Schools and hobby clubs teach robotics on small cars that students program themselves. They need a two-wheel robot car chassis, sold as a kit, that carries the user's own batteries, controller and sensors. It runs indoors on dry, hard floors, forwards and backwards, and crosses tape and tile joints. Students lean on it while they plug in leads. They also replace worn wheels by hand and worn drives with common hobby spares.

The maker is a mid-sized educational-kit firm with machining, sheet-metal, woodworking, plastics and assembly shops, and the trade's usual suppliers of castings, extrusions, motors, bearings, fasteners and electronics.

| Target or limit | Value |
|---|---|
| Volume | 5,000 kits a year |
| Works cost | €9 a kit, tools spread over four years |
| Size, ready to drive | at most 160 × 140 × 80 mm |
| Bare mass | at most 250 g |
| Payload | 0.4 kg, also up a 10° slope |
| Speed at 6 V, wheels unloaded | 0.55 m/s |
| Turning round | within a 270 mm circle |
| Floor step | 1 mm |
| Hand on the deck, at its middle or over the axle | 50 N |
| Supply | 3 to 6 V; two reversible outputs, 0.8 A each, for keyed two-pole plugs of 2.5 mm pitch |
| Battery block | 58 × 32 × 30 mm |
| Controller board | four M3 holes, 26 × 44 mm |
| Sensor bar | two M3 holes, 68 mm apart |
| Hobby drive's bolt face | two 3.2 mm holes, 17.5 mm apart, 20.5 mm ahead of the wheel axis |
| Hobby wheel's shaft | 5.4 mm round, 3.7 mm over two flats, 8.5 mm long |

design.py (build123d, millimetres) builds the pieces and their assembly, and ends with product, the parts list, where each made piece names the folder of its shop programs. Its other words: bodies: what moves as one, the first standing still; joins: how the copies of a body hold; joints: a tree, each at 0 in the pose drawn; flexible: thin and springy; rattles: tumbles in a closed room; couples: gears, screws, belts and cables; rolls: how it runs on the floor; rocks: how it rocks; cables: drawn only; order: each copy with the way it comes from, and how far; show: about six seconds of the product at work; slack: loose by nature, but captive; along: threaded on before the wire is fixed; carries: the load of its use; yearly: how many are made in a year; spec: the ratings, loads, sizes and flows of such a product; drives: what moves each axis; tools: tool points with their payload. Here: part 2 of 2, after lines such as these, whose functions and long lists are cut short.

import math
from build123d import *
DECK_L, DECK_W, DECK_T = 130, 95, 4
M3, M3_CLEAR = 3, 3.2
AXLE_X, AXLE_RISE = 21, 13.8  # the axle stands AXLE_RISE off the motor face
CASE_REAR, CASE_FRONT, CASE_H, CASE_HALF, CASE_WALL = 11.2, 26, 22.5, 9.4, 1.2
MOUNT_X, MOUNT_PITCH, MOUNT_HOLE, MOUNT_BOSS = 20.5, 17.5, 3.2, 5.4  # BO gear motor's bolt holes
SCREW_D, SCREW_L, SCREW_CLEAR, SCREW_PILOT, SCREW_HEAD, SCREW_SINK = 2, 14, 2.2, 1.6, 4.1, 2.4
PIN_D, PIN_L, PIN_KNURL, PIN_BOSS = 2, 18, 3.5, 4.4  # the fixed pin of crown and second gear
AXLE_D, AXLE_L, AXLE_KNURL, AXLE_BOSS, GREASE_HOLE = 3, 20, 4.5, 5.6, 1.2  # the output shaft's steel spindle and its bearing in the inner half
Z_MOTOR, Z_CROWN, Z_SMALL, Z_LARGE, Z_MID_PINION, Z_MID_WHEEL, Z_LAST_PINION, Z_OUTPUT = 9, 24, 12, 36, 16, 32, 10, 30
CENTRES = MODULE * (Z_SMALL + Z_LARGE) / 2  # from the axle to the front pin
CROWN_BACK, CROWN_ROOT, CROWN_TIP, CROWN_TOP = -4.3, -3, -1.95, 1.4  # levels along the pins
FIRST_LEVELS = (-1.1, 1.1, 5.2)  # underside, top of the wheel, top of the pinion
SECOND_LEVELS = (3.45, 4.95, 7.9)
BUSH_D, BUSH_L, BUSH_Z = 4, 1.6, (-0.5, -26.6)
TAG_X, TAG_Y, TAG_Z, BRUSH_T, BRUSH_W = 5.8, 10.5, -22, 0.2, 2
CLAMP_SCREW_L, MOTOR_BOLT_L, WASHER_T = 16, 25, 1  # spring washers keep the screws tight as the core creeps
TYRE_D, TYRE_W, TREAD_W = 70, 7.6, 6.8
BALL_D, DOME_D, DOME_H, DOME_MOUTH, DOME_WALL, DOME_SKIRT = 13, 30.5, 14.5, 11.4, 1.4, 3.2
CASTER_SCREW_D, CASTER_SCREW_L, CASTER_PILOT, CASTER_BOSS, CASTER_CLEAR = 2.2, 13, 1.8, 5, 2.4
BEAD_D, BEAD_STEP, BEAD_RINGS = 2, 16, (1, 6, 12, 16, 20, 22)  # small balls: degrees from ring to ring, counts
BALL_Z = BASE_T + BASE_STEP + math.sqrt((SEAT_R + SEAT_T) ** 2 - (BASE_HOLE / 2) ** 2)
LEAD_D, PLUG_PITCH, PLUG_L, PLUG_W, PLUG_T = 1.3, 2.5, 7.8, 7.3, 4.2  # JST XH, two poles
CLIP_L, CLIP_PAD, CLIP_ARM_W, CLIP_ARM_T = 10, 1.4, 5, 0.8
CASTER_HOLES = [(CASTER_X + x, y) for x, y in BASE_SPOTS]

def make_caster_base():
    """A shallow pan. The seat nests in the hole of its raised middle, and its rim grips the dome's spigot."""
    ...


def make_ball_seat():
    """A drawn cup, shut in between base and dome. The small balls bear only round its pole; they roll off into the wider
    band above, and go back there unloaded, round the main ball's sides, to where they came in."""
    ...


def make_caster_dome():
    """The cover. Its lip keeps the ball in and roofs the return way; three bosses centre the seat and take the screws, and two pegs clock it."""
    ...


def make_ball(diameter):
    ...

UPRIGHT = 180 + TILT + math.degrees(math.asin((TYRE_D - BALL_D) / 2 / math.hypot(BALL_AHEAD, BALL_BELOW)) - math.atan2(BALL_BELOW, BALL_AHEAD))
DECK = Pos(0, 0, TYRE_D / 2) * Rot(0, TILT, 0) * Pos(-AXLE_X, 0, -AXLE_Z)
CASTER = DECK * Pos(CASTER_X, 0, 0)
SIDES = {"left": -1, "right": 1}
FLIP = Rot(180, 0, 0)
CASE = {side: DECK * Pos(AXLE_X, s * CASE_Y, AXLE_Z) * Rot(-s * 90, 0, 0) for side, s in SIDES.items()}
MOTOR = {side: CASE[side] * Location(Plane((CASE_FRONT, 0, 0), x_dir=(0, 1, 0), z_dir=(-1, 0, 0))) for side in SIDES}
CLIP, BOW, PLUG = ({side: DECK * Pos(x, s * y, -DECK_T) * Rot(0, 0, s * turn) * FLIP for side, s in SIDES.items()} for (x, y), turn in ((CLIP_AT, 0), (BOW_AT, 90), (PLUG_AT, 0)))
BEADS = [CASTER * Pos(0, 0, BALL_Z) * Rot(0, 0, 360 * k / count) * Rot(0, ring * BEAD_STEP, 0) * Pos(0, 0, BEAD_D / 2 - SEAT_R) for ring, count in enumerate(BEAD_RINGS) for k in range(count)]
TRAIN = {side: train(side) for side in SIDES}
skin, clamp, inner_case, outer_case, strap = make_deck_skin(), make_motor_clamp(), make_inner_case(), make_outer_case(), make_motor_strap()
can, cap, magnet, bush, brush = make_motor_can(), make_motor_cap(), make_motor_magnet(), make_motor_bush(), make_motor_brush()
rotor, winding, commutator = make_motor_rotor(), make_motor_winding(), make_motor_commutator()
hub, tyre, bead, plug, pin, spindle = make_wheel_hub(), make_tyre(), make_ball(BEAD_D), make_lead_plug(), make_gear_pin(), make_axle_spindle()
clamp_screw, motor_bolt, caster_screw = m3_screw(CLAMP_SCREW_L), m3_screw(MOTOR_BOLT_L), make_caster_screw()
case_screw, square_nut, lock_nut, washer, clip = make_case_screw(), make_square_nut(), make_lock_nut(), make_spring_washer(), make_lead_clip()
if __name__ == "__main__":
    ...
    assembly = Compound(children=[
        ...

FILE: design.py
        *[MOTOR[side] * Pos(0, 0, z) * bush for side in SIDES for z in BUSH_Z],  # Motor bush
        *[MOTOR[side] * Pos(0, 0, TAG_Z) * Rot(0, turn, 0) * brush for side in SIDES for turn in (0, 180)],  # Motor brush
        *[TRAIN[side]["rotor"] * rotor for side in SIDES],  # Motor rotor
        *[TRAIN[side]["rotor"] * Rot(0, 0, turn) * winding for side in SIDES for turn in (0, 120, 240)],  # Motor winding
        *[TRAIN[side]["rotor"] * commutator for side in SIDES],  # Motor commutator
        *[CASE[side] * strap for side in SIDES],  # Motor strap
        *[TRAIN[side]["wheel"] * hub for side in SIDES],  # Wheel hub
        *[TRAIN[side]["wheel"] * tyre for side in SIDES],  # Tyre
        CASTER * make_caster_base(),  # Caster base-1
        CASTER * make_ball_seat(),  # Ball seat-1
        *[place * bead for place in BEADS],  # Small ball
        CASTER * Pos(0, 0, BALL_Z) * make_ball(BALL_D),  # Caster ball-1
        CASTER * make_caster_dome(),  # Caster dome-1
        *[DECK * Pos(x, y, -DECK_T) * FLIP * caster_screw for x, y in CASTER_HOLES],  # Caster screw
        *[CLIP[side] * clip for side in SIDES],  # Lead clip
        *[PLUG[side] * plug for side in SIDES],  # Lead plug
    ])


# ---------------------------------------------------------------- product

def point(frame, x=0, y=0, z=0):
    return [round(v, 4) for v in (frame * Pos(x, y, z)).position]


def way(frame, x=0, y=0, z=0):
    return [round(v, 6) for v in (frame * Pos(x, y, z)).position - frame.position]


def copies(piece, side, each=1):
    """The names of one side's copies of a piece."""
    return [f"{piece}-{list(SIDES).index(side) * each + k + 1}" for k in range(each)]


def one(piece, side):
    return copies(piece, side)[0]


def put(names, direction, travel):
    return {"put": names, "from": direction, "travel": travel}


def rotor_parts(side):
    return [one("Motor rotor", side), one("Motor commutator", side), *copies("Motor winding", side, 3)]


def stator_parts(side):
    return [one("Motor can", side), one("Motor cap", side), *(name for piece in ("Motor magnet", "Motor bush", "Motor brush") for name in copies(piece, side, 2))]


def side_bodies(side):
    return {f"{side} wheel": [one(piece, side) for piece in ("Output shaft", "Axle spindle", "Wheel hub", "Tyre")],
            f"{side} second gear": [one("Second gear", side)], f"{side} first gear": [one("First gear", side)], f"{side} crown gear": [one("Crown gear", side)],
            f"{side} rotor": [*rotor_parts(side), one("Motor pinion", side)]}


def side_joints(side):
    """Wheels and gears all turn about +y."""
    hinge = lambda name, at, axis: {"name": f"{side} {name}", "type": "hinge", "on": "frame", "moves": f"{side} {name}", "at": at, "axis": axis}
    case, across = CASE[side], [0, 1, 0]
    return [hinge("wheel", point(case, z=CASE_HALF), across), hinge("second gear", point(case, CENTRES, 0, SECOND_LEVELS[1]), across),
            hinge("first gear", point(case, z=FIRST_LEVELS[1]), across), hinge("crown gear", point(case, CENTRES, 0, CROWN_TIP), across),
            hinge("rotor", point(MOTOR[side]), way(case, x=SIDES[side]))]


def side_couples(side):
    mesh = lambda follows, drive, ratio, a, b: {"follows": f"{side} {follows}", "drive": f"{side} {drive}", "ratio": ratio, "between": [one(a, side), one(b, side)]}
    return [mesh("second gear", "wheel", -Z_OUTPUT / Z_LAST_PINION, "Second gear", "Output shaft"),
            mesh("first gear", "second gear", -Z_MID_WHEEL / Z_MID_PINION, "First gear", "Second gear"),
            mesh("crown gear", "first gear", -Z_LARGE / Z_SMALL, "Crown gear", "First gear"),
            mesh("rotor", "crown gear", Z_CROWN / Z_MOTOR, "Motor pinion", "Crown gear")]


def side_joins(side):
    """Pinion and hub sit on crush ribs, pin and spindle on their knurls; the tyre is stretched over its rim, and the strap over its hooks."""
    pairs = [("Motor pinion", "Motor rotor", "press"), ("Wheel hub", "Output shaft", "press"), ("Tyre", "Wheel hub", "press"),
             ("Gear pin", "Inner case", "press"), ("Axle spindle", "Output shaft", "press"), ("Motor strap", "Inner case", "snap"), ("Motor strap", "Outer case", "snap")]
    return [*([one(a, side), one(b, side), how] for a, b, how in pairs), [one("Lead clip", side), "Deck skin-1", "glue"]]


def side_steps(side):
    """Gearbox, motor and clamp make one drive unit; the wheel is built beside it."""
    out, inward, ahead = way(CASE[side], z=1), way(CASE[side], z=-1), way(CASE[side], x=1)
    return [
        {"group": f"{side} motor", "steps": [{"put": stator_parts(side) + rotor_parts(side)}, put(copies("Motor pinion", side), way(CASE[side], x=-1), 10)]},
        {"group": f"{side} axle", "steps": [{"put": copies("Output shaft", side)}, put(copies("Axle spindle", side), inward, 10)]},
        {"group": f"{side} drive", "steps": [
            {"put": copies("Inner case", side)},
            *[put(copies(piece, side), out, 25) for piece in ("Gear pin", "Crown gear", "First gear", "Second gear")],
            put([f"@{side} axle"], out, 25), put(copies("Outer case", side), out, 25),
            put(copies("Case screw", side, 2), inward, 15), put([f"@{side} motor"], ahead, 25), put(copies("Motor strap", side), ahead, 30),
            put(copies("Motor clamp", side), inward, 10), put(copies("Motor bolt", side, 2), inward, 30), put(copies("Motor nut", side, 2), out, 10)]},
        {"group": f"{side} wheel", "steps": [{"put": copies("Wheel hub", side)}, put(copies("Tyre", side), out, 12)]}]


def lead(side, pole, finish):
    """Soldered to a tag, it runs inboard and ahead through the clip; over 40 mm stay free, with the plug, which reaches all six board holes.
    Red (pole 1) lies in the same cavity of both plugs but on opposite tags of the two motors, so one polarity drives both wheels ahead."""
    tag = -SIDES[side] * pole * (TAG_X + BRUSH_T / 2)
    run = [(CLIP[side], -CLIP_L / 2, LEAD_D, CLIP_PAD + LEAD_D / 2), (CLIP[side], CLIP_L / 2, LEAD_D, CLIP_PAD + LEAD_D / 2),
           (BOW[side], 0, LEAD_D, PLUG_T / 2), (PLUG[side], 0, PLUG_PITCH, PLUG_T / 2)]
    return {"d": LEAD_D, "finish": finish, "through": [
        ["frame", point(MOTOR[side], tag, TAG_Y, TAG_Z), way(MOTOR[side], y=1)],
        *[["frame", point(frame, x, pole * pitch / 2, z), way(frame, x=1)] for frame, x, pitch, z in run]]}


UP, DOWN = way(DECK, z=1), way(DECK, z=-1)
PAYLOAD_KG, DRIVE = 0.4, 250
RATED_NM, STALL_NM, HAND_N = 0.025, 0.08, 50  # at a wheel: the motor stalls at 2.9 mN m, and the gears pass 60%; a hand leaning on the deck
DC_MOTOR = "brushed DC motor size 130 with D-cut shaft, 3 to 6 V, 7200 rpm free, 0.55 A stalled"
WHITE, RED, BLACK = "#f1efe8 plastic", "#d42634 plastic", "#222024 plastic"

product = {
    "name": "Two-wheel robot car chassis",
    "yearly": 5000,
    "pieces": {
        "Deck core": {"folder": "deck_core", "material": "LDPE", "finish": BLACK},
        "Deck skin": {"folder": "deck_skin", "material": "aluminium 3003-H14", "finish": "aluminium"},
        "Motor clamp": {"folder": "motor_clamp", "material": "steel HC500LA", "finish": "zinc steel"},
        "Inner case": {"folder": "inner_case", "material": "ABS", "finish": WHITE},
        "Outer case": {"folder": "outer_case", "material": "ABS", "finish": WHITE},
        "Motor strap": {"folder": "motor_strap", "material": "TPU", "finish": "#ddd6d4 plastic", "flexible": True},  # 95 Shore A
        "Motor pinion": {"folder": "motor_pinion", "material": "PA6", "finish": WHITE},
        "Crown gear": {"folder": "crown_gear", "material": "acetal (POM)", "finish": WHITE},
        "First gear": {"folder": "first_gear", "material": "PA6", "finish": WHITE},
        "Second gear": {"folder": "second_gear", "material": "acetal (POM)", "finish": WHITE},
        "Output shaft": {"folder": "output_shaft", "material": "PA6", "finish": WHITE},
        "Wheel hub": {"folder": "wheel_hub", "material": "ABS", "finish": RED},
        "Tyre": {"folder": "tyre", "material": "rubber NR", "finish": "black rubber"},
        "Caster base": {"folder": "caster_base", "material": "steel DC01", "finish": "zinc steel"},
        "Ball seat": {"folder": "ball_seat", "material": "steel DC01", "finish": "blackened steel"},
        "Caster dome": {"folder": "caster_dome", "material": "PP", "finish": RED},
        "Caster ball": {"bought": f"BALL {BALL_D}", "finish": "chrome"},
        "Small ball": {"bought": f"BALL {BEAD_D}", "rattles": True},  # they circulate loose in the closed seat, with a drop of oil, and are drawn at rest
        "Gear pin": {"bought": f"hardened steel pin {PIN_D}x{PIN_L}, knurled at one end", "material": "steel C45", "finish": "steel", "grams": 0.44},
        "Axle spindle": {"bought": f"hardened steel pin {AXLE_D}x{AXLE_L}, knurled at one end", "material": "steel C45", "finish": "steel", "grams": 1.1},
        "Case screw": {"bought": f"TAPPING {SCREW_D}x{SCREW_L}"},
        "Clamp screw": {"bought": f"ISO7045 M3x{CLAMP_SCREW_L}", "finish": "zinc steel"},
        "Motor bolt": {"bought": f"ISO7045 M3x{MOTOR_BOLT_L}", "finish": "zinc steel"},
        "Caster screw": {"bought": f"TAPPING {CASTER_SCREW_D}x{CASTER_SCREW_L}", "finish": "zinc steel"},
        "Motor nut": {"bought": "ISO10511 M3", "finish": "zinc steel"},
        "Spring washer": {"bought": "spring lock washer DIN 7980 M3", "material": "spring steel", "finish": "zinc steel", "grams": 0.12},
        "Square nut": {"bought": "square nut DIN 562 M3, yellow zinc", "material": "steel", "finish": "brass", "grams": 0.3,
                       "threads": [{"male": False, "d": M3, "pitch": 0.5, "from": [0, 0, 0], "to": [0, 0, 1.8]}]},
        "Motor can": {"bought": DC_MOTOR, "material": "steel", "finish": "zinc steel", "grams": 5.5},
        "Motor cap": {"bought": DC_MOTOR, "material": "PA6", "finish": "white plastic", "grams": 0.9},
        "Motor magnet": {"bought": DC_MOTOR, "material": "ferrite", "finish": "dark grey paint", "grams": 1.9},
        "Motor bush": {"bought": DC_MOTOR, "material": "sintered bronze", "finish": "bronze", "grams": 0.1},
        "Motor brush": {"bought": DC_MOTOR, "material": "phosphor bronze", "finish": "copper", "grams": 0.05},
        "Motor rotor": {"bought": DC_MOTOR, "material": "steel", "finish": "steel", "grams": 5},
        "Motor winding": {"bought": DC_MOTOR, "material": "copper", "finish": "copper", "grams": 0.6},
        "Motor commutator": {"bought": DC_MOTOR, "material": "copper", "finish": "copper", "grams": 0.2},
        "Lead clip": {"bought": f"self-adhesive cable clip {CLIP_L} x {CLIP_L}", "material": "PA6", "finish": "white plastic", "grams": 0.2},
        "Lead plug": {"bought": "keyed plug JST XHP-2 with crimp contacts, 3 A", "material": "PA6", "finish": "white plastic", "grams": 0.3},
    },
    "bodies": {"frame": ["Deck core-1"], **side_bodies("left"), **side_bodies("right"), "caster ball": ["Caster ball-1"]},
    "joins": [
        ["Deck skin-1", "Deck core-1", "glue"], ["Deck skin-2", "Deck core-1", "glue"],  # the panel maker's hot-melt tie film; the layers are never apart here
        ["Caster base-1", "Caster dome-1", "crimp"],  # the rim is rolled 0.2 into the spigot, but drawn straight
        *side_joins("left"), *side_joins("right")],
    "joints": [*side_joints("left"), *side_joints("right"),
               {"name": "caster", "type": "ball", "on": "frame", "moves": "caster ball", "at": point(CASTER, z=BALL_Z), "axis": UP, "slack": True}],
    "couples": [*side_couples("left"), *side_couples("right")],
    # The speed is that of a free wheel at 6 V before gear drag, 0.55 m/s; the payload up a slope of 10 degrees asks 0.022 N m of each, with 0.05 N of drag in the caster.
    "drives": [{"joint": f"{side} wheel", "by": [one("Motor can", side), one("Motor rotor", side)], "rated": RATED_NM, "peak": STALL_NM, "speed": 900, "brake": False} for side in SIDES],
    "rolls": {"along": [1, 0, 0], "wheels": [[f"{side} wheel", one("Tyre", side)] for side in SIDES]},
    # Supply: one rail of 3 to 6 V, 1.1 A with both motors stalled and briefly about 2 A if both are reversed at full speed, from the builder's cells, switch and dual H-bridge; the kit has none of these.
    # Left motor: channel A, by a red and a black 24 AWG lead from Lead plug-1 to Motor brush-1 (red) and -2; 0.1 A free, 0.55 A stalled.
    # Right motor: channel B, likewise from Lead plug-2 to Motor brush-3 and -4 (red). There is no brake, encoder or sensor.
    "cables": [lead(side, pole, finish) for side in SIDES for pole, finish in ((1, "red plastic"), (-1, "black plastic"))],
    "order": [
        *side_steps("left"), *side_steps("right"),
        {"group": "caster", "steps": [
            {"put": ["Caster base-1"]}, put(["Ball seat-1"], UP, 10), *[put([f"Small ball-{k + 1}"], UP, 12) for k in range(len(BEADS))],
            put(["Caster ball-1"], UP, 15), put(["Caster dome-1"], UP, 16)]},
        {"group": "deck", "steps": [{"put": ["Deck core-1"]}, put(["Deck skin-1"], DOWN, 5), put(["Deck skin-2"], UP, 5)]},  # it comes off the router as one
        {"put": ["@deck"]},
        *[put([f"@{side} drive"], DOWN, 20) for side in SIDES],
        *[put([f"{piece}-{k + 1}" for k in range(4)], DOWN, 40) for piece in ("Spring washer", "Clamp screw")], put([f"Square nut-{k + 1}" for k in range(4)], UP, 15),
        put(["@caster"], UP, 10), put([f"Caster screw-{k + 1}" for k in range(3)], DOWN, 20),
        *[put([f"@{side} wheel"], way(CASE[side], z=1), 15) for side in SIDES],
        put(["Lead clip-1", "Lead clip-2"], DOWN, 10), put(["Lead plug-1", "Lead plug-2"], DOWN, 10)],
    "rocks": {"axis": [0, 1, 0], "centre": [0, 0, TYRE_D / 2], "range": [-UPRIGHT, 0]},
    "show": [{"move": {"rock": -UPRIGHT}, "seconds": 1.5},
             {"move": {"roll": -DRIVE, "caster.lean": math.degrees(2 * DRIVE / BALL_D)}, "seconds": 2.5},
             {"move": {"roll": 0, "caster.lean": 0}, "seconds": 2.5}],
    "tools": [{"on": "Deck skin-1", "at": point(DECK, DECK_L / 2, 0, -DECK_T), "payload_kg": PAYLOAD_KG}],
    "carries": [{"on": ["Deck skin-1"], "newtons": 9.81 * PAYLOAD_KG}],
    "spec": {"grams": 205,
             "volts": 6, "mates": [["Motor clamp-1", f"holes {MOUNT_PITCH}"]],
             "loads": [*({"on": "Deck skin-2", "newtons": HAND_N, "way": DOWN, "at": point(DECK, x)} for x in (DECK_L / 2, AXLE_X)),
                       *({"joint": f"{side} wheel", "newton_metres": STALL_NM} for side in SIDES)]},
}
